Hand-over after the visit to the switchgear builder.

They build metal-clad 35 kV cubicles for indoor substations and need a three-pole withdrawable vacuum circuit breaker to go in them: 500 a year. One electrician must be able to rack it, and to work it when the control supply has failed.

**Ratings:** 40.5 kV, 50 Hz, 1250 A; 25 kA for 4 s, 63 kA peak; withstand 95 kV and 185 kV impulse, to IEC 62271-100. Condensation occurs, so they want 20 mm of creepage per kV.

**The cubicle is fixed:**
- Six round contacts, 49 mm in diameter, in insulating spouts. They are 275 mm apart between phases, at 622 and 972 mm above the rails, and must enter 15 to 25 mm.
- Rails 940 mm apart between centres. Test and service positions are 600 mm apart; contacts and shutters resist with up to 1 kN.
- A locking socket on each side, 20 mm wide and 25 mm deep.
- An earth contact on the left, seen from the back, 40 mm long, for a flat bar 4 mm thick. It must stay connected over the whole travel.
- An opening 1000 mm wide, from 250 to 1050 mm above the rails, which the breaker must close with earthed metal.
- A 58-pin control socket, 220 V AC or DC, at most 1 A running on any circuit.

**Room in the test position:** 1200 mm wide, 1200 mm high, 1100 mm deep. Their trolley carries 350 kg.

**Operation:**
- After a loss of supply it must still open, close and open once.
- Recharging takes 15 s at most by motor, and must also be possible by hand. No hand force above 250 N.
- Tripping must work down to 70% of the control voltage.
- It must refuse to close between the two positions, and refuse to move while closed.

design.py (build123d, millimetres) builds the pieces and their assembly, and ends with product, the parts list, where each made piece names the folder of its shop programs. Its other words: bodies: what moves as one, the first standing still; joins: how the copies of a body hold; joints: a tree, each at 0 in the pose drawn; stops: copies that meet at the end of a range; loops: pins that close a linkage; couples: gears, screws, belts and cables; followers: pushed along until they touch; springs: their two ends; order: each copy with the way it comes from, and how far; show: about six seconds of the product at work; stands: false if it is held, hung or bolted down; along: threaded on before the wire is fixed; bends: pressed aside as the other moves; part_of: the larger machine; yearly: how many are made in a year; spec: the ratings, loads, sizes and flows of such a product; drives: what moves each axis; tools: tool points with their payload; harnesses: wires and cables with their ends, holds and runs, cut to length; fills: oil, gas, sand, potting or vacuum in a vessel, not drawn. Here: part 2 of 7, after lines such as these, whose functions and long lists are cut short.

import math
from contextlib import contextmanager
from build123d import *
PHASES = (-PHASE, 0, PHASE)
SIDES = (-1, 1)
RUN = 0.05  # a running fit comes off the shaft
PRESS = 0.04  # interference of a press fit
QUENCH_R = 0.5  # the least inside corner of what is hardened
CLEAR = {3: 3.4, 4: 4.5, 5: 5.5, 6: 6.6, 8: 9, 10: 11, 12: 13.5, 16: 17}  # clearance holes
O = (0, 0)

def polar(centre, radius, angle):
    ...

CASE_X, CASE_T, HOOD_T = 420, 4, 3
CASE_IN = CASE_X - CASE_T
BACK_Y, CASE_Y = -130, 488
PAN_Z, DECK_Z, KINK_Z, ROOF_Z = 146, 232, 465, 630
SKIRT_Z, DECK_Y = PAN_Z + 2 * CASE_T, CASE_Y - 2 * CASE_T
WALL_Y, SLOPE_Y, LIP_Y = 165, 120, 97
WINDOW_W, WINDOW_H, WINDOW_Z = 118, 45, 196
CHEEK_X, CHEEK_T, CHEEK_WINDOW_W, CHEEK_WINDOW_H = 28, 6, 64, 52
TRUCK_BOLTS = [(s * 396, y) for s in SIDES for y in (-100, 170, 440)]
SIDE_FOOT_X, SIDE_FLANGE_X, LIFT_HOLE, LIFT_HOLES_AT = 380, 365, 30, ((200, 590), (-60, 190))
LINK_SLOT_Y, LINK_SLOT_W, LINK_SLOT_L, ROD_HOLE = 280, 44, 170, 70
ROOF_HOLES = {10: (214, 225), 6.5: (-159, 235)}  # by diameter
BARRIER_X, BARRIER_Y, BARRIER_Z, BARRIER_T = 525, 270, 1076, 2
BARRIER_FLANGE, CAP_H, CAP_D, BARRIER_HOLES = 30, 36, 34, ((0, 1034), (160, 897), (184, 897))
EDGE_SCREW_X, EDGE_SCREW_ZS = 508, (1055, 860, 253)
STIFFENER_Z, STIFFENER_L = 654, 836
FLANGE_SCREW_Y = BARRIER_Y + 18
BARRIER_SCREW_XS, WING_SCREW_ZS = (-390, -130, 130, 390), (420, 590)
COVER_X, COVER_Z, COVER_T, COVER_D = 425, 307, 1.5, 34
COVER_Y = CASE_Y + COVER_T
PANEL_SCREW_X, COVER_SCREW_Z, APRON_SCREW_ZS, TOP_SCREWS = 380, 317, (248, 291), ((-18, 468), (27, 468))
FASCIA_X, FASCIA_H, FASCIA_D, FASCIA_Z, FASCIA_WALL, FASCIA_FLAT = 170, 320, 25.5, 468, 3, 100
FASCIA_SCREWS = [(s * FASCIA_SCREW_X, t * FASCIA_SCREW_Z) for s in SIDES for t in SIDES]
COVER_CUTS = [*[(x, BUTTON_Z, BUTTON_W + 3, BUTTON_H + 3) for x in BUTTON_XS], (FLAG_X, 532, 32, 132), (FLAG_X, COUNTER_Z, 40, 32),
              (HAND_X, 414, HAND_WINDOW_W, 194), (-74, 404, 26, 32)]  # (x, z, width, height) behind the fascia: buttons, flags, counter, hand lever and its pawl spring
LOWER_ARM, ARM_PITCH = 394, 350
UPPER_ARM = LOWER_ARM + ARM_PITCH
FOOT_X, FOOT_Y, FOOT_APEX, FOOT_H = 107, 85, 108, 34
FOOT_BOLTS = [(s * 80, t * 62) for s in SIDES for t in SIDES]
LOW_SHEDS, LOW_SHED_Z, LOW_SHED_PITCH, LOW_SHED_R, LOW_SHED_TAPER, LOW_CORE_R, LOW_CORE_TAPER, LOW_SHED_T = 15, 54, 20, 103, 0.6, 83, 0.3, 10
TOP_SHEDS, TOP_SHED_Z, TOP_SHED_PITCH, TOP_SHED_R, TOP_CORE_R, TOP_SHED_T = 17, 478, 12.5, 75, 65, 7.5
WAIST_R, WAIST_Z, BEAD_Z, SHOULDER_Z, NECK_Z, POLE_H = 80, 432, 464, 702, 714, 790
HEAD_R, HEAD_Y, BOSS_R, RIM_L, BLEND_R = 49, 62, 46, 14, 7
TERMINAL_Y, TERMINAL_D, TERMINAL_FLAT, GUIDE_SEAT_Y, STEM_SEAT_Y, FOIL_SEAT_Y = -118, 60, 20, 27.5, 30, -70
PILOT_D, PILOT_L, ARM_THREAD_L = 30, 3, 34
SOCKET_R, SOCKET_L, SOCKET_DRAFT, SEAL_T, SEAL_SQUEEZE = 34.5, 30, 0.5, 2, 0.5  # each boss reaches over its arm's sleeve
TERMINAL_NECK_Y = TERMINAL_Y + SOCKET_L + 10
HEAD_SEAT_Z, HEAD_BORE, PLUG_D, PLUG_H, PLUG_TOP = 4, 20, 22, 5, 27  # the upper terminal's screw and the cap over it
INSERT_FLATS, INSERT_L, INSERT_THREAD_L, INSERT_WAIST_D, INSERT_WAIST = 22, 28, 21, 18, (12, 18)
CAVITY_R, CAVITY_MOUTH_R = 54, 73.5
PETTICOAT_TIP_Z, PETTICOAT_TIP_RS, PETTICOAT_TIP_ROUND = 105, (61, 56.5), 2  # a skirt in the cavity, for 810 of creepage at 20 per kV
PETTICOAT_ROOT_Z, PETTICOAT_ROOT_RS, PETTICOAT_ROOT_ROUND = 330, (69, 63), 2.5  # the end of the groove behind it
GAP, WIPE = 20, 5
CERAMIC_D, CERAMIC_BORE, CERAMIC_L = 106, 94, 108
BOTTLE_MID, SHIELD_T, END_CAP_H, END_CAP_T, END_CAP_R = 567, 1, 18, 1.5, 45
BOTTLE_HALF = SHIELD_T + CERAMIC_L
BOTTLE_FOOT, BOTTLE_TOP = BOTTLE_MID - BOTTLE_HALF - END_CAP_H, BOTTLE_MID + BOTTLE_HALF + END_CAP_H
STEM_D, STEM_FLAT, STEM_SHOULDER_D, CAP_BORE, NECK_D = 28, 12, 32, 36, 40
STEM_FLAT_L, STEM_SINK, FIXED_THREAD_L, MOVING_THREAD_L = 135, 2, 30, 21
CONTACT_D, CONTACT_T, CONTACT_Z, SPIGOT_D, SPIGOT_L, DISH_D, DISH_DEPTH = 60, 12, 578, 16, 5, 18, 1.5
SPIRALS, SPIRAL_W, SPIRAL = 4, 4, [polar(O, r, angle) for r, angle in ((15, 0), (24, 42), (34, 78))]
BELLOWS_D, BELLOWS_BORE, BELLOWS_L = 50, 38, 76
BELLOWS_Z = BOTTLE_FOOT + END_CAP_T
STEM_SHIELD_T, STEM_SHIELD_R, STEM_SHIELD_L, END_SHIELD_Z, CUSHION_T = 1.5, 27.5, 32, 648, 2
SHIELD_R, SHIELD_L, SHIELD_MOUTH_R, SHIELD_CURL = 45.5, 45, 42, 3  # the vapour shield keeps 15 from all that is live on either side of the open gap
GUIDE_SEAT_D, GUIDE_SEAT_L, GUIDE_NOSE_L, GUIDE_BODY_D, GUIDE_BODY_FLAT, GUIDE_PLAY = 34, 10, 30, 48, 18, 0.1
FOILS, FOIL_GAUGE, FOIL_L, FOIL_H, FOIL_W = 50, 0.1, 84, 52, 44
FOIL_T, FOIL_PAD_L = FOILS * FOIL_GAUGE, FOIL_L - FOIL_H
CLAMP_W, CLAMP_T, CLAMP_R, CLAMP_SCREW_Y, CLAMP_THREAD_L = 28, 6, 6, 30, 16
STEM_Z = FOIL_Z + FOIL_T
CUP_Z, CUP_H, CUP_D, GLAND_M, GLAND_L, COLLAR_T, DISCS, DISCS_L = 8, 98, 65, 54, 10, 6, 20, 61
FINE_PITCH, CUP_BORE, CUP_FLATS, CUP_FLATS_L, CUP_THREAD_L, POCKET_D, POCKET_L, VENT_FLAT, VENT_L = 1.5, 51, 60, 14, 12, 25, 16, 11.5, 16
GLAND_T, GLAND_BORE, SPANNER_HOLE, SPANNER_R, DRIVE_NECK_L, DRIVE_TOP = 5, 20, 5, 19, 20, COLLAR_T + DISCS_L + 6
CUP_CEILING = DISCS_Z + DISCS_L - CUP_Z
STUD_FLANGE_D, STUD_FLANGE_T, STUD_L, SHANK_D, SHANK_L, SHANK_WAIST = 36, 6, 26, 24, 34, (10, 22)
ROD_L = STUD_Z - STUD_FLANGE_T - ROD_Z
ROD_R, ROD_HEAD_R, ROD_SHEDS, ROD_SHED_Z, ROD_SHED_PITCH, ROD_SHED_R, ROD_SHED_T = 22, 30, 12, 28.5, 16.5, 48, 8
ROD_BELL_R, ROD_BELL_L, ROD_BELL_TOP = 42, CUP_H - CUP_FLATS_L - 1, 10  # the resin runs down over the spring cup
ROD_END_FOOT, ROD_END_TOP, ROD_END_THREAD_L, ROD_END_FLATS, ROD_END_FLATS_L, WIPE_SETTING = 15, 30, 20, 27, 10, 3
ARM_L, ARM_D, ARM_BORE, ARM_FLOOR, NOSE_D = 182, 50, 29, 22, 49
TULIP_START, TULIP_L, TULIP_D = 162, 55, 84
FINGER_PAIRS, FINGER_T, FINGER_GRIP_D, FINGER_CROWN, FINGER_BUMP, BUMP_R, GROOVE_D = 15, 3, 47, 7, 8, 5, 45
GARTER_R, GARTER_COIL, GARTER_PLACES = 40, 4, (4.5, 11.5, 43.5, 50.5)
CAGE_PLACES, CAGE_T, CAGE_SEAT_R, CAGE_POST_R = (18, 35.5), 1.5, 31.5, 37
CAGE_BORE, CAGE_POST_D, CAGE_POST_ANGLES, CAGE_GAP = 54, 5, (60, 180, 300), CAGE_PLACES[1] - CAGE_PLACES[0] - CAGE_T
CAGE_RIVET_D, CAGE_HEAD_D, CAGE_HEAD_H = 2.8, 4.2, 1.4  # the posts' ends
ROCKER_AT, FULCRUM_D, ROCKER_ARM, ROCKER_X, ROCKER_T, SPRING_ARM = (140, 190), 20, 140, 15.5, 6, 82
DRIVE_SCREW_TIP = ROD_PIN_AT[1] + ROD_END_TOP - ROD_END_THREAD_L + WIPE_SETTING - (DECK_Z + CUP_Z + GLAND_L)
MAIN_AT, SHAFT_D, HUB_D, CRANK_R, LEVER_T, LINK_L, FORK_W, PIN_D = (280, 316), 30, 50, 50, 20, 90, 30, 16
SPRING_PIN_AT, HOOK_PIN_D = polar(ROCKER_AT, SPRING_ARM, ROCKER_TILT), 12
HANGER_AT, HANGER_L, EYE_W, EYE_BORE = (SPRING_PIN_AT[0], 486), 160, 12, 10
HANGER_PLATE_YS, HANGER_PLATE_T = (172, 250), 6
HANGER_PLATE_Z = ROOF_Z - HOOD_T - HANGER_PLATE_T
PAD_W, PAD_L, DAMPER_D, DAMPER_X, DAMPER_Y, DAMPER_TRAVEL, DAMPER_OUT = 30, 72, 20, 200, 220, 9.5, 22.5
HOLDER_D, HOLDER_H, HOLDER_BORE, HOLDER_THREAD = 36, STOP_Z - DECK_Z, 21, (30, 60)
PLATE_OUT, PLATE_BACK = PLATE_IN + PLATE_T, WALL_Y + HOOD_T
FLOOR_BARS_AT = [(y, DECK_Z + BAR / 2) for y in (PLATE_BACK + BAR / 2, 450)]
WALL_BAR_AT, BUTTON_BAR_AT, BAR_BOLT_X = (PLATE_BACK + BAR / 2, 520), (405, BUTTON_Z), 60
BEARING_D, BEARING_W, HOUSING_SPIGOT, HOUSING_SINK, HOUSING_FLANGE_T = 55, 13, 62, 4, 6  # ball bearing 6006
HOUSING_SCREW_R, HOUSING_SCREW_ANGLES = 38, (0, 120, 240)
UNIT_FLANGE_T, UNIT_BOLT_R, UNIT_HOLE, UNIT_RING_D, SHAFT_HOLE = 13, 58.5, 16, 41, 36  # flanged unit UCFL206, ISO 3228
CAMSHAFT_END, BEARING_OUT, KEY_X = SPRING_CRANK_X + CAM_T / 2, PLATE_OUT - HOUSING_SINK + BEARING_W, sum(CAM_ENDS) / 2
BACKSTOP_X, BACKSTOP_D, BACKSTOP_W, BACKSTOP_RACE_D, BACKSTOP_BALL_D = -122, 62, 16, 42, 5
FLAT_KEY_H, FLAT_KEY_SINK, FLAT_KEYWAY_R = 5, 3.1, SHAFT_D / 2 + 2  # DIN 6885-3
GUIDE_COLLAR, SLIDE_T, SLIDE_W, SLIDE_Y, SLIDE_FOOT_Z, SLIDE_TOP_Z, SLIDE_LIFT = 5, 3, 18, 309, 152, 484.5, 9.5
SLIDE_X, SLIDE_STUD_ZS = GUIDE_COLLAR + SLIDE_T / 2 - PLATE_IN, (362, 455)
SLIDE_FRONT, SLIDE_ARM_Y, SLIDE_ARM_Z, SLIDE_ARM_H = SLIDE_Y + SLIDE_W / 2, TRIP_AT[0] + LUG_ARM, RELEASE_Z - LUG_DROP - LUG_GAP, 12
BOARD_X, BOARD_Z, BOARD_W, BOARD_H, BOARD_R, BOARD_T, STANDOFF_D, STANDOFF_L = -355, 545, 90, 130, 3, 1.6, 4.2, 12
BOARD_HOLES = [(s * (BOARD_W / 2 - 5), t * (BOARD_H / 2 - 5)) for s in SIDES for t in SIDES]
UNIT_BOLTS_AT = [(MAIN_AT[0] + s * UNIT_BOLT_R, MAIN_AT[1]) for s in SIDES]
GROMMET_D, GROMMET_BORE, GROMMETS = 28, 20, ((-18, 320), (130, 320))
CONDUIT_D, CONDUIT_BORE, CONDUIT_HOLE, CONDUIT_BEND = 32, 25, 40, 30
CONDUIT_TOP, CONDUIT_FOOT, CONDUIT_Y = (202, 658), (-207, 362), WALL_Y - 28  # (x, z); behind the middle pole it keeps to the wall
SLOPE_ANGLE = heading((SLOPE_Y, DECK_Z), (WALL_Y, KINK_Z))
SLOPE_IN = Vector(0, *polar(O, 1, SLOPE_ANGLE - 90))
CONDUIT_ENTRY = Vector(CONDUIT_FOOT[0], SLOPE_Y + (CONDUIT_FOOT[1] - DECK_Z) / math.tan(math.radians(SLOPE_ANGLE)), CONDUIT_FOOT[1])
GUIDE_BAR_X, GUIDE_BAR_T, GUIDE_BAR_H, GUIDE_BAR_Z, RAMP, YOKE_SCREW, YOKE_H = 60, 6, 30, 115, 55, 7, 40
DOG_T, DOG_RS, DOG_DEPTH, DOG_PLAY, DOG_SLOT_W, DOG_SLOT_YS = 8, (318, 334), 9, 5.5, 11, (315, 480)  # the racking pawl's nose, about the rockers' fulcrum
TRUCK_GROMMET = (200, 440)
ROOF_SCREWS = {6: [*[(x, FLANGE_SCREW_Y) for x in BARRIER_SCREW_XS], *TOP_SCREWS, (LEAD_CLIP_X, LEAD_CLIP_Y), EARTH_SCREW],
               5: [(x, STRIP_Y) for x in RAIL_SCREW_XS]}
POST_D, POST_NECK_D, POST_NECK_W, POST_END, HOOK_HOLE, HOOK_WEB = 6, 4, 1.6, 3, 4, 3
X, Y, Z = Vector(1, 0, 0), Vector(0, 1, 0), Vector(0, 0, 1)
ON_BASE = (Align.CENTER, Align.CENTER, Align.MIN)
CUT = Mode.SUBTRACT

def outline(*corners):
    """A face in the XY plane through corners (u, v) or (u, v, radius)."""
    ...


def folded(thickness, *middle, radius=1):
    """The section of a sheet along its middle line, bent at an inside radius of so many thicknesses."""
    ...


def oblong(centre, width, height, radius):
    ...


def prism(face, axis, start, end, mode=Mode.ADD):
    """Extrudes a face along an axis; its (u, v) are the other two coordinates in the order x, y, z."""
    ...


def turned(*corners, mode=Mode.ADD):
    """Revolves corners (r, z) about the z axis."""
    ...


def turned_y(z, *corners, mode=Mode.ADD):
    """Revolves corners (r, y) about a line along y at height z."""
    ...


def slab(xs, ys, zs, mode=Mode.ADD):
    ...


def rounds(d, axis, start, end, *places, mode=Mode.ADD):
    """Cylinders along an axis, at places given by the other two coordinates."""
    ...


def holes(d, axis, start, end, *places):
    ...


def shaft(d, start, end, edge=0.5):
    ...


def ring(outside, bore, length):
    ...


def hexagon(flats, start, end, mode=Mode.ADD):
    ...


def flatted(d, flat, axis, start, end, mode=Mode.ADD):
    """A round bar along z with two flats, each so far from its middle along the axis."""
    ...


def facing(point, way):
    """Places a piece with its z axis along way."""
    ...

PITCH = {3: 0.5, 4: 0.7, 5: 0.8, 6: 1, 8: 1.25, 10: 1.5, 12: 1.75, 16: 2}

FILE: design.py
SOCKET_HEAD = {3: (5.5, 2.5), 4: (7, 3), 5: (8.5, 4), 6: (10, 5), 8: (13, 6), 12: (18, 10), 16: (24, 14)}  # diameter, key
PAN_HEAD = {3: (5.6, 2.4), 4.2: (8, 3.5), 5: (9.5, 3.7), 6: (12, 4.6)}  # diameter, height
FLANGE_HEAD = {6: (10, 6.6, 14.2), 8: (13, 8.1, 18), 10: (15, 9.2, 22.3), 12: (16, 11.5, 26.6)}  # flats, height, flange
NUT = {3: (5.5, 2.4), 5: (8, 4.7), 6: (10, 5.2), 8: (13, 6.8), 10: (16, 8.4), 12: (18, 10.8), 16: (24, 8), 20: (30, 10)}  # flats, height; M16 and M20 are thin nuts
SAFETY_WASHER = {8: (13, 8.4, 1.2), 12: (18, 13, 1.5), 16: (24, 17, 2)}  # ribbed conical washers, pressed flat: outside, bore, thickness
TOOTHED_WASHER = (11, 0.7)  # DIN 6798 A for M6, pressed flat
WELD_NUT, WELD_NUT_PILOT = {5: (9, 4), 6: (10, 5), 10: (17, 8)}, {5: 7, 6: 8, 10: 12.5}  # DIN 929: flats and height, and the hole
CIRCLIP = {8: (7.6, 0.8, 1.5, 3.2), 10: (9.6, 1, 1.8, 3.3), 12: (11.5, 1, 1.8, 3.3), 16: (15.2, 1, 2.2, 3.7), 20: (19, 1.2, 2.6, 4), 30: (28.6, 1.5, 3.5, 5)}  # DIN 471: groove, thickness, width, lug
KEY_W, KEY_H, KEY_L, KEY_SINK = 8, 7, 32, 4  # DIN 6885 A
KEYWAY_R = SHAFT_D / 2 + KEY_H - KEY_SINK + QUENCH_R
CAMSHAFT_KEYWAYS = ((KEY_X, KEY_L, KEY_SINK), (BACKSTOP_X, BACKSTOP_W + KEY_W, FLAT_KEY_SINK))  # place, length, depth


def drill_point(d):
    return d / 2 / math.tan(math.radians(70))


def core_depth(d, depth):
    return depth + 1.6 * PITCH[d]


def blind_thread(d, depth, way, *mouths):
    """The core hole runs on for the tap's lead, and ends in the drill's point."""
    core, floor = (d - PITCH[d]) / 2, core_depth(d, depth)
    section = Plane.XZ * outline(O, (d / 2, 0), (d / 2, depth), (core, depth), (core, floor), (0, floor + drill_point(2 * core)))
    for mouth in mouths:
        revolve(facing(mouth, way) * section, Axis(mouth, way), mode=CUT)


def relief(d, shoulder, way, pitch=None):
    """Start, end and diameter of the groove in which an outside thread runs out, DIN 76."""
    pitch = pitch or PITCH[d]
    return shoulder, shoulder + way * math.ceil(2 * pitch), round(d - 1.5 * pitch, 1)


def neck(start, end, d, outside):
    turned((d / 2, start), (outside / 2, start), (outside / 2, end), (d / 2, end), mode=CUT)


def clip_seat(d, face, way=1):
    """Start, end and diameter of the groove of a circlip that lies beyond a face."""
    groove, thickness = CIRCLIP[d][:2]
    return face, face + way * (thickness + 0.1), groove


def clip_groove(d, face, way=1):
    neck(*clip_seat(d, face, way), d + 1)


def keyed_bore(length):
    holes(SHAFT_D, "z", -length / 2, length / 2)
    prism(oblong((KEYWAY_R / 2, 0), KEYWAY_R, KEY_W, QUENCH_R), "z", -length / 2, length / 2, CUT)


def pinned_bore(length):
    holes(SHAFT_D, "z", -length / 2, length / 2)
    holes(8, "y", -HUB_D, HUB_D)


def clipped_pin(d, grip):
    """A pin with a circlip at each end of its grip."""
    with BuildPart() as pin:
        shaft(d - RUN, -grip / 2 - 3.5, grip / 2 + 3.5)
        for s in SIDES:
            clip_groove(d, s * grip / 2, s)
    return pin.part


def screw_shank(d, length):
    tip = min(0.12 * d, 0.6)
    turned((0, -length), (d / 2 - tip, -length), (d / 2, tip - length), (d / 2, 0), O)


def make_socket_screw(d, length):
    head, key = SOCKET_HEAD[d]
    with BuildPart() as screw:
        turned(O, (head / 2, 0), (head / 2, 0.9 * d), (head / 2 - 0.09 * d, d), (0, d))
        hexagon(key, 0.45 * d, d, CUT)
        screw_shank(d, length)
    return screw.part


def make_pan_screw(d, length):
    head, high = PAN_HEAD[d]
    with BuildPart() as screw:
        turned(O, (head / 2, 0), (head / 2, high, 0.58 * high), (0, high))
        slab((-0.45 * d, 0.45 * d), (-0.09 * d, 0.09 * d), (0.4 * high, high), CUT)
        slab((-0.09 * d, 0.09 * d), (-0.45 * d, 0.45 * d), (0.4 * high, high), CUT)
        screw_shank(d, length)
    return screw.part


def make_earthing_screw(d, length):
    """The teeth of its captive washer cut through the paint."""
    plain = make_pan_screw(d, length)
    with BuildPart() as screw:
        with Locations((0, 0, TOOTHED_WASHER[1])):
            add(plain)
        rounds(TOOTHED_WASHER[0], "z", 0, TOOTHED_WASHER[1])
    return screw.part


def make_flange_bolt(d, length):
    flats, high, flange = FLANGE_HEAD[d]
    with BuildPart() as bolt:
        hexagon(flats, 0, high)
        turned(O, (flange / 2, 0), (flange / 2, 0.15 * d), (0.45 * flats, 0.32 * d), (0, 0.32 * d))
        screw_shank(d, length)
    return bolt.part


def make_hexagon_bolt(d, length):
    with BuildPart() as bolt:
        hexagon(NUT[d][0], 0, 0.625 * d)
        screw_shank(d, length)
    return bolt.part


def make_weld_nut(d):
    flats, high = WELD_NUT[d]
    with BuildPart() as nut:
        hexagon(flats, 0, high)
        rounds(WELD_NUT_PILOT[d] - 0.1, "z", -0.1 * d, 0)
        holes(d, "z", -d, high)
    return nut.part


def make_sealing_cap():
    with BuildPart() as cap:
        rounds(PLUG_D + 2 * PRESS, "z", 0, PLUG_H)
        holes(HEAD_BORE, "z", 0, PLUG_H - 1)
    return cap.part


def make_nut(d):
    flats, high = NUT[d]
    with BuildPart() as nut:
        hexagon(flats, 0, high)
        holes(d, "z", 0, high)
    return nut.part


def make_circlip(d):
    groove, thickness, width, lug = CIRCLIP[d]
    with BuildPart() as clip:
        rounds(groove + 1.6 * width, "z", 0, thickness, (0, 0.2 * width))
        slab((-1.4 * lug, 1.4 * lug), (-groove / 2 - lug, 0), (0, thickness))
        rounds(groove + 2 * lug, "z", 0, thickness, mode=Mode.INTERSECT)
        holes(groove, "z", 0, thickness)
        slab((-0.4 * lug, 0.4 * lug), (-d, 0), (0, thickness), CUT)
    return clip.part


def make_spring_pin(d, length):
    with BuildPart() as pin:
        shaft(d, -length, 0, 0.08 * d)
        holes(0.62 * d, "z", -length, 0)
        slab((-0.06 * d, 0.06 * d), (-d, 0), (-length, 0), CUT)
    return pin.part


def make_plain_pin(d, length):
    with BuildPart() as pin:
        shaft(d, 0, length, 0.1 * d)
    return pin.part


def post_neck(z):
    return z - POST_NECK_W / 2, z + POST_NECK_W / 2, POST_NECK_D


def make_spring_post(length):
    """A grooved pin with a neck for a spring's hook, DIN 1469."""
    with BuildPart() as post:
        shaft(POST_D, 0, length)
        neck(*post_neck(length - POST_END), POST_D + 1)
    return post.part


def make_key():
    with BuildPart() as key:
        with BuildSketch():
            SlotOverall(KEY_L, KEY_W)
        extrude(amount=KEY_H)
    return key.part


def make_flat_key():
    with BuildPart() as key:
        Box(BACKSTOP_W, KEY_W, FLAT_KEY_H, align=ON_BASE)
    return key.part


def make_flanged_bush(bore, outside, length, flange):
    wall = (outside - bore) / 2
    with BuildPart() as bush:
        turned((bore / 2, wall, wall), (flange / 2, wall), (flange / 2, 0), (outside / 2, 0), (outside / 2, wall - length), (bore / 2, wall - length))
    return bush.part


def coil_spring(sizes, length):
    return ring(sizes[0], sizes[0] - 2 * sizes[1], length)


# ---- Poles
def shed(tip, root, z, thick):
    return [(root, z - thick / 2, 0.2 * thick), (tip, z - 0.27 * thick, 0.25 * thick), (tip, z + 0.27 * thick, 0.25 * thick), (root, z + thick / 2, 0.2 * thick)]


def terminal_bar(end):
    """Its neck stands free in the boss's socket; its shoulder keys it in the resin."""
    turned_y(0, (0, TERMINAL_Y), (ARM_D / 2, TERMINAL_Y), (ARM_D / 2, TERMINAL_NECK_Y, 1), (TERMINAL_D / 2, TERMINAL_NECK_Y, 3), (TERMINAL_D / 2, end, 8), (0, end))


def arm_seat():
    holes(PILOT_D, "y", TERMINAL_Y, TERMINAL_Y + PILOT_L)
    blind_thread(16, ARM_THREAD_L, Y, (0, TERMINAL_Y, 0))


def upper_terminal_blank():
    with BuildPart() as blank:
        terminal_bar(36)
        slab((-TERMINAL_D, TERMINAL_D), (-STEM_SEAT_Y, STEM_SEAT_Y), (-TERMINAL_D, -TERMINAL_FLAT), CUT)
        holes(PLUG_D, "z", PLUG_TOP, TERMINAL_D)
    return blank.part


def lower_terminal_blank():
    with BuildPart() as blank:
        terminal_bar(52)
        slab((-TERMINAL_D, TERMINAL_D), (-GUIDE_SEAT_Y, GUIDE_SEAT_Y), (TERMINAL_FLAT, TERMINAL_D), CUT)
        slab((-TERMINAL_D, TERMINAL_D), (FOIL_SEAT_Y, 60), (-TERMINAL_D, 0), CUT)  # the foil link's seat
    return blank.part


def foot_insert_blank():
    with BuildPart() as blank:
        hexagon(INSERT_FLATS, 0, INSERT_L)
        turned(O, (13, 0), (13, INSERT_L, 4), (0, INSERT_L), mode=Mode.INTERSECT)
        neck(*INSERT_WAIST, INSERT_WAIST_D, 28)
    return blank.part


def pole_foot():
    with BuildPart() as foot:
        prism(outline(*[c for s in SIDES for c in ((s * FOOT_X, s * FOOT_Y, 14), (0, s * FOOT_APEX, 30), (-s * FOOT_X, s * FOOT_Y, 14))]), "z", 0, FOOT_H)
        fillet(foot.edges().group_by(Axis.Z)[-1], 5)
    return foot.part


def cushioned_interrupter():
    """As it lies in the pole's mould, between the terminals."""
    outside, stem = CERAMIC_D / 2 + CUSHION_T, NECK_D / 2
    with BuildPart() as bottle:
        turned((0, BOTTLE_FOOT), (outside, BOTTLE_FOOT, 8), (outside, BOTTLE_TOP, 8), (stem, BOTTLE_TOP), (stem, UPPER_ARM), (0, UPPER_ARM))
        flatted(GUIDE_BODY_D, GUIDE_BODY_FLAT, "y", LOWER_ARM + 1, BOTTLE_FOOT)
    return bottle.part


def pole_column():
    """The ribbed column with its two arm bosses."""
    low = [c for k in range(LOW_SHEDS) for c in shed(LOW_SHED_R - k * LOW_SHED_TAPER, LOW_CORE_R - k * LOW_CORE_TAPER, LOW_SHED_Z + k * LOW_SHED_PITCH, LOW_SHED_T)]
    top = [c for k in range(TOP_SHEDS) for c in shed(TOP_SHED_R, TOP_CORE_R, TOP_SHED_Z + k * TOP_SHED_PITCH, TOP_SHED_T)]
    rim = TERMINAL_Y + RIM_L
    with BuildPart() as column:
        turned(O, (LOW_SHED_R - 6, 0), (LOW_SHED_R - 6, FOOT_H + 2), (LOW_CORE_R, FOOT_H + 6, 4), *low[:-1], (WAIST_R, low[-1][1] - 1, 2), (WAIST_R, WAIST_Z, 45),
               (TOP_CORE_R + 2, BEAD_Z - 6, 2), (TOP_CORE_R + 4, BEAD_Z, 2), (TOP_CORE_R, BEAD_Z + 4, 2), *top, (TOP_CORE_R - 1, SHOULDER_Z, 14), (HEAD_R - 3, NECK_Z, 8), (HEAD_R - 5, UPPER_ARM), (0, UPPER_ARM))
        turned_y(UPPER_ARM, (0, TERMINAL_Y), (HEAD_R + 2, TERMINAL_Y, 5), (HEAD_R + 2, rim, 3), (HEAD_R - 3, rim + 2, 1.5), (HEAD_R, -40, 400), (HEAD_R, HEAD_Y, 22), (0, HEAD_Y))
        turned_y(LOWER_ARM, (0, TERMINAL_Y), (BOSS_R, TERMINAL_Y, 5), (BOSS_R, rim, 3), (BOSS_R - 3, rim + 3, 3), (BOSS_R - 1, -50), (0, -50))
        fillet(edges().filter_by(GeomType.BSPLINE), BLEND_R)
        slab((-HEAD_R, HEAD_R), (rim + 3, HEAD_Y), (POLE_H, POLE_H + 10), CUT)  # the flat crown
    return column.part


def make_pole_body():
    column, foot, bottle, upper, lower, bush = pole_column(), pole_foot(), cushioned_interrupter(), upper_terminal_blank(), lower_terminal_blank(), foot_insert_blank()
    petticoat = [(r, PETTICOAT_ROOT_Z, PETTICOAT_ROOT_ROUND) for r in PETTICOAT_ROOT_RS] + [(r, PETTICOAT_TIP_Z, PETTICOAT_TIP_ROUND) for r in PETTICOAT_TIP_RS]
    with BuildPart() as pole:
        add([column, foot])
        turned(O, (CAVITY_MOUTH_R, 0), *petticoat, (CAVITY_R, LOWER_ARM), (0, LOWER_ARM), mode=CUT)
        for z in (LOWER_ARM, UPPER_ARM):
            turned_y(z, (0, TERMINAL_Y), (SOCKET_R, TERMINAL_Y), (SOCKET_R - SOCKET_DRAFT, TERMINAL_Y + SOCKET_L), (0, TERMINAL_Y + SOCKET_L), mode=CUT)
        add(bottle, mode=CUT)
        with Locations((0, 0, UPPER_ARM)):
            add(upper, mode=CUT)
        with Locations((0, 0, LOWER_ARM)):
            add(lower, mode=CUT)
        with Locations(*FOOT_BOLTS):
            add(bush, mode=CUT)
    return pole.part


def make_foot_insert():
    blank = foot_insert_blank()
    with BuildPart() as insert:
        add(blank)
        blind_thread(12, INSERT_THREAD_L, Z, O)
    return insert.part


def make_upper_terminal():
    blank = upper_terminal_blank()
    with BuildPart() as terminal:
        add(blank)
        arm_seat()
        holes(NECK_D + 0.2, "z", -TERMINAL_D, STEM_SINK - TERMINAL_FLAT)
        holes(CLEAR[12], "z", -TERMINAL_D, TERMINAL_D)
        holes(HEAD_BORE, "z", HEAD_SEAT_Z, TERMINAL_D)
        holes(PLUG_D, "z", PLUG_TOP - PLUG_H, TERMINAL_D)
    return terminal.part


def make_lower_terminal():
    blank = lower_terminal_blank()
    with BuildPart() as terminal:
        add(blank)
        arm_seat()
        holes(GUIDE_SEAT_D, "z", 0, TERMINAL_D)
        blind_thread(8, CLAMP_THREAD_L, Z, *[(0, s * CLAMP_SCREW_Y, 0) for s in SIDES])
    return terminal.part


def make_ceramic():
    with BuildPart() as ceramic:
        rounds(CERAMIC_D, "z", 0, CERAMIC_L)
        holes(CERAMIC_BORE, "z", 0, CERAMIC_L)
        chamfer(ceramic.edges().filter_by(GeomType.CIRCLE), 0.5)
    return ceramic.part


def end_cap_section():
    wall, half = END_CAP_R - END_CAP_T / 2, END_CAP_T / 2
    return folded(END_CAP_T, (CERAMIC_D / 2, half), (wall, half), (wall, END_CAP_H - half), (CAP_BORE / 2, END_CAP_H - half))


def make_end_cap():
    """Its sealing alloy shrinks as the ceramic does when the braze cools."""
    with BuildPart() as cap:
        revolve(Plane.XZ * end_cap_section(), Axis.Z)
    return cap.part


def make_vapour_shield():
    """One half; the soft flanges of the two are brazed between the ceramics. Its mouth is rolled back, so that no cut edge looks at the ends."""
    with BuildPart() as shield:
        revolve(Plane.XZ * folded(SHIELD_T, (CERAMIC_D / 2, SHIELD_T / 2), (SHIELD_R, SHIELD_T / 2), (SHIELD_R, SHIELD_L), (SHIELD_MOUTH_R, SHIELD_L), (SHIELD_MOUTH_R, SHIELD_L - SHIELD_CURL)), Axis.Z)
    return shield.part


def make_stem_shield():
    with BuildPart() as shield:
        revolve(Plane.XZ * folded(STEM_SHIELD_T, (STEM_D / 2, -STEM_SHIELD_T / 2), (STEM_SHIELD_R, -STEM_SHIELD_T / 2), (STEM_SHIELD_R, STEM_SHIELD_L)), Axis.Z)
    return shield.part


def make_cushion():
    """Silicone round the ceramics, and in the waists of the end caps."""
    outside, waist, end, rim = CERAMIC_D / 2 + CUSHION_T, CERAMIC_BORE / 2 - END_CAP_T, BOTTLE_HALF + END_CAP_H, BOTTLE_HALF + END_CAP_T
    with BuildPart() as cushion:
        turned((waist, -end), (outside, -end, 8), (outside, end, 8), (waist, end), (waist, rim, END_CAP_T), (CERAMIC_D / 2, rim), (CERAMIC_D / 2, -rim), (waist, -rim, END_CAP_T))
    return cushion.part


def make_bellows():
    return ring(BELLOWS_D, BELLOWS_BORE, BELLOWS_L)


def contact_blank():
    with BuildPart() as blank:
        turned((0, DISH_DEPTH), (DISH_D / 2, DISH_DEPTH), (DISH_D / 2 + 2, 0), (CONTACT_D / 2, 0, 3), (CONTACT_D / 2, CONTACT_T, 3), (0, CONTACT_T))
        holes(SPIGOT_D, "z", CONTACT_T - SPIGOT_L, CONTACT_T)
    return blank.part


def make_contact():
    """Its face is z = 0; the spiral slots drive the arc round."""
    blank = contact_blank()
    with BuildPart() as contact:
        add(blank)
        with BuildSketch():
            with PolarLocations(0, SPIRALS):
                SlotArc(Edge.make_three_point_arc(*SPIRAL), SPIRAL_W)
        extrude(amount=CONTACT_T, mode=CUT)
    return contact.part


def make_moving_contact():
    """The other hand: face to face the petals lie over each other, and the current loops through the arc."""
    return mirrored(make_contact())


def make_fixed_stem():
    """z = 0 on the back of its contact."""
    shoulder, cap, top = (z - CONTACT_Z - CONTACT_T for z in (END_SHIELD_Z, BOTTLE_TOP, UPPER_ARM - TERMINAL_FLAT + STEM_SINK))
    with BuildPart() as stem:
        shaft(SPIGOT_D - RUN, 0.5 - SPIGOT_L, 1)
        rounds(STEM_D - RUN, "z", 0, shoulder)
        rounds(STEM_SHOULDER_D, "z", shoulder, cap)
        rounds(CAP_BORE - RUN, "z", cap - 4, cap)
        rounds(NECK_D, "z", cap, top)
        blind_thread(12, FIXED_THREAD_L, -Z, (0, 0, top))
    return stem.part


def make_moving_stem():
    shoulder, top = BELLOWS_Z + BELLOWS_L + STEM_SHIELD_T - STEM_Z, CONTACT_Z - GAP - CONTACT_T - STEM_Z
    with BuildPart() as stem:
        shaft(STEM_D - RUN, 0, shoulder + 1)
        rounds(STEM_SHOULDER_D, "z", shoulder, top)
        shaft(SPIGOT_D - RUN, top - 1, top + SPIGOT_L - 0.5)
        for s in SIDES:
            slab((-STEM_D, STEM_D), (s * STEM_FLAT, s * STEM_D), (0, STEM_FLAT_L), CUT)  # the flats run in the guide
        blind_thread(12, MOVING_THREAD_L, Z, O)
    return stem.part


def make_stem_guide():
    """z = 0 under the end cap. Its flats lead the 60 N m with which the rod is screwed home from the stem into the resin, past the bellows."""
    seat = LOWER_ARM + TERMINAL_FLAT - BOTTLE_FOOT
    with BuildPart() as guide:
        shaft(GUIDE_SEAT_D - RUN, seat - GUIDE_SEAT_L, 0, 1)
        flatted(GUIDE_BODY_D, GUIDE_BODY_FLAT, "y", seat, 0)
        shaft(CAP_BORE - 2 * GUIDE_PLAY, -1, GUIDE_NOSE_L, 1)
        flatted(STEM_D + 2 * GUIDE_PLAY, STEM_FLAT + GUIDE_PLAY / 2, "y", seat - GUIDE_SEAT_L, GUIDE_NOSE_L, CUT)
    return guide.part


def make_foil_link():
    """An oval pack of copper foils, welded solid only at the two pads, so that both bows flex; z = 0 underneath."""
    with BuildPart() as link:
        with BuildSketch(Plane.XZ):
            with Locations((0, FOIL_H / 2)):
                SlotOverall(FOIL_L, FOIL_H)
                SlotOverall(FOIL_L - 2 * FOIL_T, FOIL_H - 2 * FOIL_T, mode=CUT)
        extrude(amount=FOIL_W / 2, both=True)  # the foils are drawn as one
        prism(oblong(O, FOIL_PAD_L, 2 * CLAMP_SCREW_Y + CLAMP_W, CLAMP_R), "z", FOIL_H - FOIL_T, FOIL_H)
        holes(12.5, "z", 0, FOIL_T)
        holes(STEM_D + 2, "z", FOIL_H - FOIL_T, FOIL_H)
        holes(CLEAR[8], "z", FOIL_H - FOIL_T, FOIL_H, *[(0, s * CLAMP_SCREW_Y) for s in SIDES])
    return link.part


def make_foil_clamp():
    """It spreads its screw's force over one ear of the link's upper pad."""
    with BuildPart() as clamp:
        with BuildSketch():
            RectangleRounded(FOIL_PAD_L, CLAMP_W, CLAMP_R)
        extrude(amount=CLAMP_T)
        holes(CLEAR[8], "z", 0, CLAMP_T)
    return clamp.part


def anchor_shank(face, way, mode=Mode.ADD):
    """The waisted shank by which a steel end is cast into the insulating rod; its head is knurled against turning."""
    r, (start, end) = SHANK_D / 2, SHANK_WAIST
    corners = (O, (r + 5.5, 0), (r, 0, 5.5), (r, start), (r - 3, start + 3, 6), (r - 3, end - 3, 6), (r, end), (r, SHANK_L, 6), (0, SHANK_L))
    turned(*[(r, face + way * z, *rest) for r, z, *rest in corners], mode=mode)


def make_insulating_rod():
    """Bare live and bare earthed metal stand 310 apart along it, and 335 by a string round its sheds."""
    sheds = [c for k in range(ROD_SHEDS) for c in shed(ROD_SHED_R, ROD_R, ROD_SHED_Z + k * ROD_SHED_PITCH, ROD_SHED_T)]
    with BuildPart() as rod:
        turned(O, (CUP_D / 2, 0, 8), (CUP_D / 2, -ROD_BELL_L), (ROD_BELL_R, -ROD_BELL_L, 3), (ROD_BELL_R, ROD_BELL_TOP, 17), (ROD_R, ROD_BELL_TOP + 2, 4),
               *sheds, (ROD_R, ROD_L - 9, 1), (ROD_HEAD_R, ROD_L - 8, 3), (ROD_HEAD_R, ROD_L, 2), (0, ROD_L))
        anchor_shank(0, 1, CUT)
        anchor_shank(ROD_L, -1, CUT)
    return rod.part


def make_rod_stud():
    with BuildPart() as stud:
        shaft(12, -1, STUD_L, 1.2)
        neck(*relief(12, 0, 1), 13)
        turned(O, (STUD_FLANGE_D / 2, 0, 2), (STUD_FLANGE_D / 2, -STUD_FLANGE_T), (0, -STUD_FLANGE_T))
        anchor_shank(-STUD_FLANGE_T, -1)
    return stud.part


def make_spring_cup():
    with BuildPart() as cup:
        turned(O, (CUP_D / 2, 0), (CUP_D / 2, CUP_H, 8), (0, CUP_H))
        anchor_shank(CUP_H, 1)
        holes(GLAND_M, "z", 0, CUP_THREAD_L)
        holes(GLAND_M + 0.5, "z", CUP_THREAD_L, CUP_THREAD_L + 3 * FINE_PITCH)  # the thread runs out here
        holes(CUP_BORE, "z", 0, CUP_CEILING)
        holes(POCKET_D, "z", 0, CUP_CEILING + POCKET_L)
        for s in SIDES:
            slab((-CUP_D, CUP_D), (s * CUP_FLATS / 2, s * CUP_D), (0, CUP_FLATS_L), CUT)  # the rod is screwed home by these
    return cup.part


def make_spring_gland():
    with BuildPart() as gland:
        shaft(GLAND_M, -1, GLAND_L, 1)
        neck(*relief(GLAND_M, 0, 1, FINE_PITCH), CUP_D)
        rounds(CUP_FLATS, "z", -GLAND_T, 0)
        holes(GLAND_BORE, "z", -GLAND_T, GLAND_L)
        holes(SPANNER_HOLE, "z", -GLAND_T, 1, *[(0, s * SPANNER_R) for s in SIDES])  # for a pin spanner
    return gland.part


def make_drive_screw():
    """z = 0 under its collar, which the disc springs press onto the gland."""
    with BuildPart() as screw:
        shaft(16, DRIVE_SCREW_TIP, 0, 1.5)
        neck(*relief(16, -DRIVE_NECK_L, -1, FINE_PITCH), 17)
        shaft(GLAND_BORE - RUN, -DRIVE_NECK_L, 1)
        rounds(CUP_BORE - 1, "z", 0, COLLAR_T)
        shaft(POCKET_D - 0.2, 1, DRIVE_TOP, 1)
        slab((-POCKET_D, POCKET_D), (VENT_FLAT, POCKET_D), (DRIVE_TOP - VENT_L, DRIVE_TOP), CUT)  # it vents the cup's pocket
    return screw.part


def make_disc_stack():
    """Twenty discs 50 x 25.4 x 2 in series, at their preload."""
    step, t = DISCS_L / DISCS, 2
    outside = [c for k in range(0, DISCS, 2) for c in ((25, k * step + t), (13.2, (k + 1) * step), (25, (k + 2) * step - t))]
    inside = [c for k in range(0, DISCS, 2) for c in ((12.7, (k + 1) * step - t), (12.7, (k + 1) * step + t), (24.5, (k + 2) * step))]
    with BuildPart() as stack:
        turned((24.5, 0), (25, 0), *outside, (25, DISCS_L), *inside[::-1])
    return stack.part


def make_rod_end():
    """z = 0 on its pin. The wipe is set through the cheeks' windows: pin out, half a turn for each 0.75, pin in, lock nut tight."""
    with BuildPart() as end:
        shaft(FORK_W, -ROD_END_FOOT, ROD_END_TOP, 1)
        holes(16, "z", ROD_END_TOP - ROD_END_THREAD_L, ROD_END_TOP)
        holes(16 - FINE_PITCH, "z", 0, ROD_END_TOP)
        holes(PIN_D, "x", -FORK_W, FORK_W)
        for s in SIDES:
            slab((s * ROD_END_FLATS / 2, s * FORK_W), (-FORK_W, FORK_W), (ROD_END_TOP - ROD_END_FLATS_L, ROD_END_TOP), CUT)
    return end.part


# ---- Arms and tulips
def make_contact_arm():
    """z = 0 on the terminal, in which its pilot centres it."""
    with BuildPart() as arm:
        turned(O, (ARM_D / 2, 0), (ARM_D / 2, TULIP_START - 2), (NOSE_D / 2, TULIP_START), (NOSE_D / 2, ARM_L, 3), (0, ARM_L))
        shaft(PILOT_D - 0.1, 0.5 - PILOT_L, 1)
        holes(ARM_BORE, "z", ARM_FLOOR, ARM_L)
        holes(CLEAR[16], "z", -PILOT_L, ARM_FLOOR)
        with Locations((0, 0, TULIP_START + FINGER_BUMP)):
            Torus(GROOVE_D / 2 + BUMP_R + 0.5, BUMP_R + 0.5, mode=CUT)  # the fingers' seat
    return arm.part


def make_arm_sleeve():
    """Its spigot covers the joint of arm and terminal, inside the pole's boss."""
    length, spigot, tip = TULIP_START - 0.2, SOCKET_R - SEAL_T, 0.5 - SOCKET_L
    with BuildPart() as sleeve:
        turned((ARM_D / 2 + 0.6, tip), (spigot - SOCKET_DRAFT, tip), (spigot, 0), (38, 0), (35, length, 3), (ARM_D / 2 + 0.15, length))
    return sleeve.part


def make_sleeve_seal():
    """It is squeezed between spigot and socket, and shuts the way through the air to the copper."""
    inside = SOCKET_R - SEAL_T - SEAL_SQUEEZE
    with BuildPart() as seal:
        turned((inside, 0), (SOCKET_R, 0), (SOCKET_R - SOCKET_DRAFT, -SOCKET_L), (inside - SOCKET_DRAFT, -SOCKET_L))
    return seal.part


def make_tulip_finger():
    """x is the radius in the tulip and y runs along it. The cage rings stand in its two notches."""
    heel, back, lift = 30, 40, BUMP_R * (math.sqrt(2) - 1)
    seat, grip, crown = GROOVE_D / 2 - lift, FINGER_GRIP_D / 2, TULIP_L - FINGER_CROWN
    a, b, c, d = (y + side for y in CAGE_PLACES for side in (-0.5, CAGE_T + 0.5))
    bump = [(seat + FINGER_BUMP, 0, 1.5), (seat, FINGER_BUMP, BUMP_R), (seat + a - FINGER_BUMP, a, 1.5)]
    notches = [(x, y, 0.5) for x, y in ((CAGE_SEAT_R, a), (CAGE_SEAT_R, b), (heel, b), (heel, c), (CAGE_SEAT_R, c), (CAGE_SEAT_R, d))]
    mouth = [(grip + 2.5, d, 1.5), (grip, crown - 0.3, 3), (grip, crown + 3, 6), (grip + 4.2, TULIP_L, 1.5)]  # opened, it leans outward and touches the stud at the inner end of its land
    with BuildPart() as finger:
        prism(outline(*bump, *notches, *mouth, (back, TULIP_L, 1.5), (back, 0, 1.5)), "z", -FINGER_T / 2, FINGER_T / 2)
        holes(GARTER_COIL + 0.1, "z", -FINGER_T, FINGER_T, *[(GARTER_R - 0.05, y) for y in GARTER_PLACES])
    return finger.part


def make_cage_ring():
    with BuildPart() as cage:
        with BuildSketch():
            Circle(TULIP_D / 2)
            Circle(CAGE_BORE / 2, mode=CUT)
            with PolarLocations(CAGE_SEAT_R, FINGER_PAIRS):
                RectangleRounded(15, 2 * FINGER_T + 0.7, 0.3, align=(Align.MIN, Align.CENTER), mode=CUT)
        extrude(amount=CAGE_T)
        holes(CAGE_RIVET_D + 0.1, "z", 0, CAGE_T, *[polar(O, CAGE_POST_R, a) for a in CAGE_POST_ANGLES])
    return cage.part


def make_cage_post():
    """Its shoulders space the two rings, and its ends are riveted over them."""
    with BuildPart() as post:
        rounds(CAGE_POST_D, "z", 0, CAGE_GAP)
        rounds(CAGE_RIVET_D, "z", -CAGE_T, CAGE_GAP + CAGE_T)
        for s, seat in zip(SIDES, (-CAGE_T, CAGE_GAP + CAGE_T)):
            crown = seat + s * CAGE_HEAD_H
            turned((0, seat), (CAGE_HEAD_D / 2, seat), (CAGE_HEAD_D / 2, (seat + crown) / 2), (CAGE_RIVET_D / 2, crown), (0, crown))
    return post.part


def make_garter_spring():
    with BuildPart() as spring:
        Torus(GARTER_R, GARTER_COIL / 2)
    return spring.part


# ---- Case: a weldment, drawn in the product's frame
def housing_seat(start, end, at):
    holes(HOUSING_SPIGOT, "x", start, end, at)
    holes(6, "x", start, end, *[polar(at, HOUSING_SCREW_R, a) for a in HOUSING_SCREW_ANGLES])


def mirrored(part):
    with BuildPart() as other:
        add(part)
        mirror(about=Plane.YZ, mode=Mode.REPLACE)
    return other.part


def make_right_side_plate():
    middle, front, foot = CASE_X - CASE_T / 2, CASE_Y - CASE_T / 2, PAN_Z + CASE_T / 2
    with BuildPart() as plate:
        prism(outline((BACK_Y, SKIRT_Z), (DECK_Y, SKIRT_Z), (DECK_Y, ROOF_Z), (WALL_Y, ROOF_Z, 2 * HOOD_T), (WALL_Y, KINK_Z), (SLOPE_Y, DECK_Z), (BACK_Y, DECK_Z, 2 * CASE_T)), "x", CASE_IN, CASE_X)
        prism(folded(CASE_T, (middle, SKIRT_Z + 5), (middle, foot), (SIDE_FOOT_X, foot)), "y", BACK_Y, DECK_Y)
        prism(folded(CASE_T, (middle, DECK_Y - 5), (middle, front), (SIDE_FLANGE_X, front)), "z", DECK_Z + 4, ROOF_Z - 6)
        holes(SHAFT_HOLE, "x", CASE_IN, CASE_X, MAIN_AT)
        holes(CLEAR[12], "x", CASE_IN, CASE_X, *UNIT_BOLTS_AT)
        holes(LIFT_HOLE, "x", CASE_IN, CASE_X, *LIFT_HOLES_AT)
        holes(WELD_NUT_PILOT[6], "x", CASE_IN, CASE_X, *[(FLANGE_SCREW_Y, z) for z in WING_SCREW_ZS])
        holes(WELD_NUT_PILOT[6], "y", DECK_Y, CASE_Y, *[(PANEL_SCREW_X, z) for z in (COVER_SCREW_Z, *APRON_SCREW_ZS)])
        holes(WELD_NUT_PILOT[10], "z", PAN_Z, SKIRT_Z, *[p for p in TRUCK_BOLTS if p[0] > 0])
    return plate.part


def make_left_side_plate():
    return mirrored(make_right_side_plate())


def make_deck():
    half, under = CASE_T / 2, DECK_Z - CASE_T
    with BuildPart() as deck:
        prism(folded(CASE_T, (BACK_Y + half, SKIRT_Z), (BACK_Y + half, DECK_Z - half), (DECK_Y - half, DECK_Z - half), (DECK_Y - half, SKIRT_Z)), "x", -CASE_IN, CASE_IN)
        for x in PHASES:
            prism(oblong((x, WINDOW_Z), WINDOW_W, WINDOW_H, 2), "y", BACK_Y, BACK_Y + CASE_T, CUT)
            prism(oblong((x, LINK_SLOT_Y), LINK_SLOT_W, LINK_SLOT_L, 6), "z", under, DECK_Z, CUT)  # for the link and the opening spring
            holes(ROD_HOLE, "z", under, DECK_Z, (x, 0))
            holes(CLEAR[12], "z", under, DECK_Z, *[(x + u, v) for u, v in FOOT_BOLTS])
        prism(oblong((SLIDE_X + SLIDE_T, (SLIDE_ARM_Y + SLIDE_FRONT) / 2), 14, SLIDE_FRONT - SLIDE_ARM_Y + 4, 2), "z", under, DECK_Z, CUT)  # for the interlock slide
        holes(GROMMET_D, "z", under, DECK_Z, TRUCK_GROMMET)
        prism(oblong((GUIDE_BAR_X + 7, SKIRT_Z), DOG_SLOT_W + 14, 120, 2), "y", DECK_Y - CASE_T, DECK_Y, CUT)  # the racking pawl slides onto its pins and swings here
        holes(HOLDER_BORE, "z", under, DECK_Z, *[(s * DAMPER_X, DAMPER_Y) for s in SIDES])
        holes(CLEAR[10], "z", under, DECK_Z, *[(s * BAR_BOLT_X, at[0]) for s in SIDES for at in FLOOR_BARS_AT])
    return deck.part

def make_cheek():
    """A rib under the deck; each pair carries a rocker."""
    top, foot, front = DECK_Z - CASE_T, PAN_Z + CASE_T, DECK_Y - CASE_T
    with BuildPart() as cheek:
        prism(outline((BACK_Y + 10, top - 14), (-60, foot), (front, foot), (front, top - 6), (front - 6, top), (BACK_Y + 10, top)), "x", -CHEEK_T / 2, CHEEK_T / 2)
        holes(FULCRUM_D, "x", -CHEEK_T, CHEEK_T, ROCKER_AT)
        prism(oblong((SPRING_PIN_AT[0], ROCKER_AT[1]), 25, 40, 12), "x", -CHEEK_T, CHEEK_T, CUT)  # the hook pin goes in here
        prism(oblong((0, ROCKER_AT[1]), CHEEK_WINDOW_W, CHEEK_WINDOW_H, 6), "x", -CHEEK_T, CHEEK_T, CUT)  # for the rod end's pin, and a spanner on its lock nut
    return cheek.part


def make_hood():
    half, under = HOOD_T / 2, ROOF_Z - HOOD_T
    with BuildPart() as hood:
        prism(folded(HOOD_T, (WALL_Y + half, KINK_Z), (WALL_Y + half, ROOF_Z - half), (DECK_Y, ROOF_Z - half)), "x", -CASE_IN, CASE_IN)
        holes(CLEAR[10], "y", WALL_Y, PLATE_BACK, *[(s * BAR_BOLT_X, WALL_BAR_AT[1]) for s in SIDES])
        holes(STANDOFF_D, "y", WALL_Y, PLATE_BACK, *[(BOARD_X + u, BOARD_Z + v) for u, v in BOARD_HOLES])
        holes(CLEAR[10], "z", under, ROOF_Z, *[(x, HANGER_AT[0]) for x in PHASES])
        for d, places in ROOF_SCREWS.items():
            holes(WELD_NUT_PILOT[d], "z", under, ROOF_Z, *places)
        holes(GROMMET_D, "z", under, ROOF_Z, *GROMMETS)
        for d, place in ROOF_HOLES.items():
            holes(d, "z", under, ROOF_Z, place)
    return hood.part


def make_hanger_plate():
    """It spreads the pull of the opening springs under the roof."""
    with BuildPart() as plate:
        slab((-CASE_IN, CASE_IN), HANGER_PLATE_YS, (HANGER_PLATE_Z, ROOF_Z - HOOD_T))
        holes(CLEAR[10], "z", HANGER_PLATE_Z, ROOF_Z, *[(x, HANGER_AT[0]) for x in PHASES], *ROOF_HOLES.values())
    return plate.part


def make_sloped_wall():
    half = HOOD_T / 2
    top = polar((WALL_Y, KINK_Z), half, SLOPE_ANGLE - 90)
    knee = (top[0] - (top[1] - DECK_Z - half) / math.tan(math.radians(SLOPE_ANGLE)), DECK_Z + half)
    with BuildPart() as wall:
        prism(folded(HOOD_T, (LIP_Y, knee[1]), knee, top), "x", -CASE_IN, CASE_IN)
        for x in PHASES:
            prism(oblong((x, LIP_Y), 140, 28, 3), "z", DECK_Z, DECK_Z + HOOD_T, CUT)
        with Locations(facing(CONDUIT_ENTRY, SLOPE_IN)):
            Cylinder(CONDUIT_HOLE / 2, 4 * HOOD_T, mode=CUT)
    return wall.part


def make_damper_holder():
    """Its top is the main shaft's stop when open."""
    with BuildPart() as holder:
        shaft(HOLDER_D, 0, HOLDER_H, 1)
        holes(DAMPER_D - FINE_PITCH, "z", 0, HOLDER_H)
        holes(DAMPER_D, "z", *HOLDER_THREAD)
        holes(HOLDER_BORE, "z", 0, HOLDER_THREAD[0])
    return holder.part


# ---- Barrier
def make_barrier():
    half, front = BARRIER_T / 2, BARRIER_Y + BARRIER_T
    with BuildPart() as barrier:
        slab((-BARRIER_X, BARRIER_X), (BARRIER_Y, front), (ROOF_Z + 2 * BARRIER_T, BARRIER_Z - BARRIER_T))
        prism(folded(BARRIER_T, (BARRIER_Y + half, ROOF_Z + 10), (BARRIER_Y + half, ROOF_Z + half), (BARRIER_Y + BARRIER_FLANGE, ROOF_Z + half)), "x", 2 - CASE_X, CASE_X - 2)
        holes(CLEAR[6], "y", BARRIER_Y, front, *[(s * EDGE_SCREW_X, z) for s in SIDES for z in EDGE_SCREW_ZS[:2]])
        holes(CLEAR[6], "z", ROOF_Z, ROOF_Z + BARRIER_T, *[(x, FLANGE_SCREW_Y) for x in BARRIER_SCREW_XS])
        holes(5, "y", BARRIER_Y, front, *BARRIER_HOLES)
        holes(CONDUIT_HOLE, "y", BARRIER_Y, front, CONDUIT_TOP)
    return barrier.part


def make_barrier_cap():
    half = BARRIER_T / 2
    with BuildPart() as cap:
        prism(folded(BARRIER_T, (BARRIER_Y - half, BARRIER_Z - CAP_H), (BARRIER_Y - half, BARRIER_Z - half), (BARRIER_Y - CAP_D, BARRIER_Z - half)), "x", -BARRIER_X, BARRIER_X)
        holes(CLEAR[6], "y", BARRIER_Y - BARRIER_T, BARRIER_Y, *[(s * EDGE_SCREW_X, EDGE_SCREW_ZS[0]) for s in SIDES])
    return cap.part


def make_right_wing():
    half, front = BARRIER_T / 2, BARRIER_Y + BARRIER_T
    with BuildPart() as wing:
        slab((CASE_X + 2 * BARRIER_T, BARRIER_X), (BARRIER_Y, front), (DECK_Z, ROOF_Z + 3))
        prism(folded(BARRIER_T, (CASE_X + 10, BARRIER_Y + half), (CASE_X + half, BARRIER_Y + half), (CASE_X + half, BARRIER_Y + BARRIER_FLANGE)), "z", WING_SCREW_ZS[0] - 30, WING_SCREW_ZS[1] + 30)
        holes(CLEAR[6], "x", CASE_X, CASE_X + BARRIER_T, *[(FLANGE_SCREW_Y, z) for z in WING_SCREW_ZS])
        holes(CLEAR[6], "y", BARRIER_Y, front, (EDGE_SCREW_X, EDGE_SCREW_ZS[2]))
    return wing.part


def make_left_wing():
    return mirrored(make_right_wing())  # the twin of the right one


def make_barrier_stiffener():
    """It fits either edge, turned end for end."""
    half, edge = BARRIER_T / 2, BARRIER_X - EDGE_SCREW_X - BARRIER_T / 2
    with BuildPart() as angle:
        prism(folded(BARRIER_T, (-13, half), (edge, half), (edge, 25)), "z", -STIFFENER_L / 2, STIFFENER_L / 2)
        holes(CLEAR[6], "y", 0, BARRIER_T, *[(0, s * (z - STIFFENER_Z)) for s in SIDES for z in EDGE_SCREW_ZS[:2]])
    return angle.part


# ---- Front cover and fascia
def panel_section():
    x, y = COVER_X - COVER_T / 2, COVER_Y - COVER_T / 2
    return folded(COVER_T, (-x, COVER_Y - COVER_D), (-x, y), (x, y), (x, COVER_Y - COVER_D))


def make_front_cover():
    half = COVER_T / 2
    with BuildPart() as cover:
        prism(panel_section(), "z", COVER_Z, ROOF_Z - COVER_T)
        prism(folded(COVER_T, (COVER_Y - half, ROOF_Z - 10), (COVER_Y - half, ROOF_Z + half), (COVER_Y - COVER_D, ROOF_Z + half)), "x", -CASE_X - 1, CASE_X + 1)
        for x, z, width, height in COVER_CUTS:
            prism(oblong((x, z), width, height, 3), "y", CASE_Y, COVER_Y, CUT)
        holes(CLEAR[6], "y", CASE_Y, COVER_Y, *[(s * PANEL_SCREW_X, COVER_SCREW_Z) for s in SIDES])
        holes(CLEAR[4], "y", CASE_Y, COVER_Y, *[(x, FASCIA_Z + z) for x, z in FASCIA_SCREWS])
        holes(CLEAR[6], "z", ROOF_Z, ROOF_Z + COVER_T, *TOP_SCREWS)
    return cover.part


def make_apron():
    with BuildPart() as apron:
        prism(panel_section(), "z", DECK_Z + 2, COVER_Z - 2)
        holes(CLEAR[6], "y", CASE_Y, COVER_Y, *[(s * PANEL_SCREW_X, z) for s in SIDES for z in APRON_SCREW_ZS])
    return apron.part


def fascia_block(inset):
    """The fascia's crowned block, drafted on all four sides."""
    x, z, rim, face = FASCIA_X - inset, FASCIA_H / 2 - inset, 13 - inset, FASCIA_D - inset
    with BuildPart() as block:
        prism(outline((-x, 0), (1 - x, rim, 5 - inset), (-FASCIA_FLAT - 4, face, 40), (FASCIA_FLAT + 4, face, 40), (x - 1, rim, 5 - inset), (x, 0)), "z", -z, z)
        prism(outline((0, -z), (face - 5, 1 - z, 4 - inset), (face, 9 - z, 4), (face, z - 9, 4), (face - 5, z - 1, 4 - inset), (0, z)), "x", -x, x, Mode.INTERSECT)
        fillet(edges(Select.NEW).filter_by_position(Axis.Y, 1, face - 0.01), 1.25 * FASCIA_WALL - inset)
    return block.part
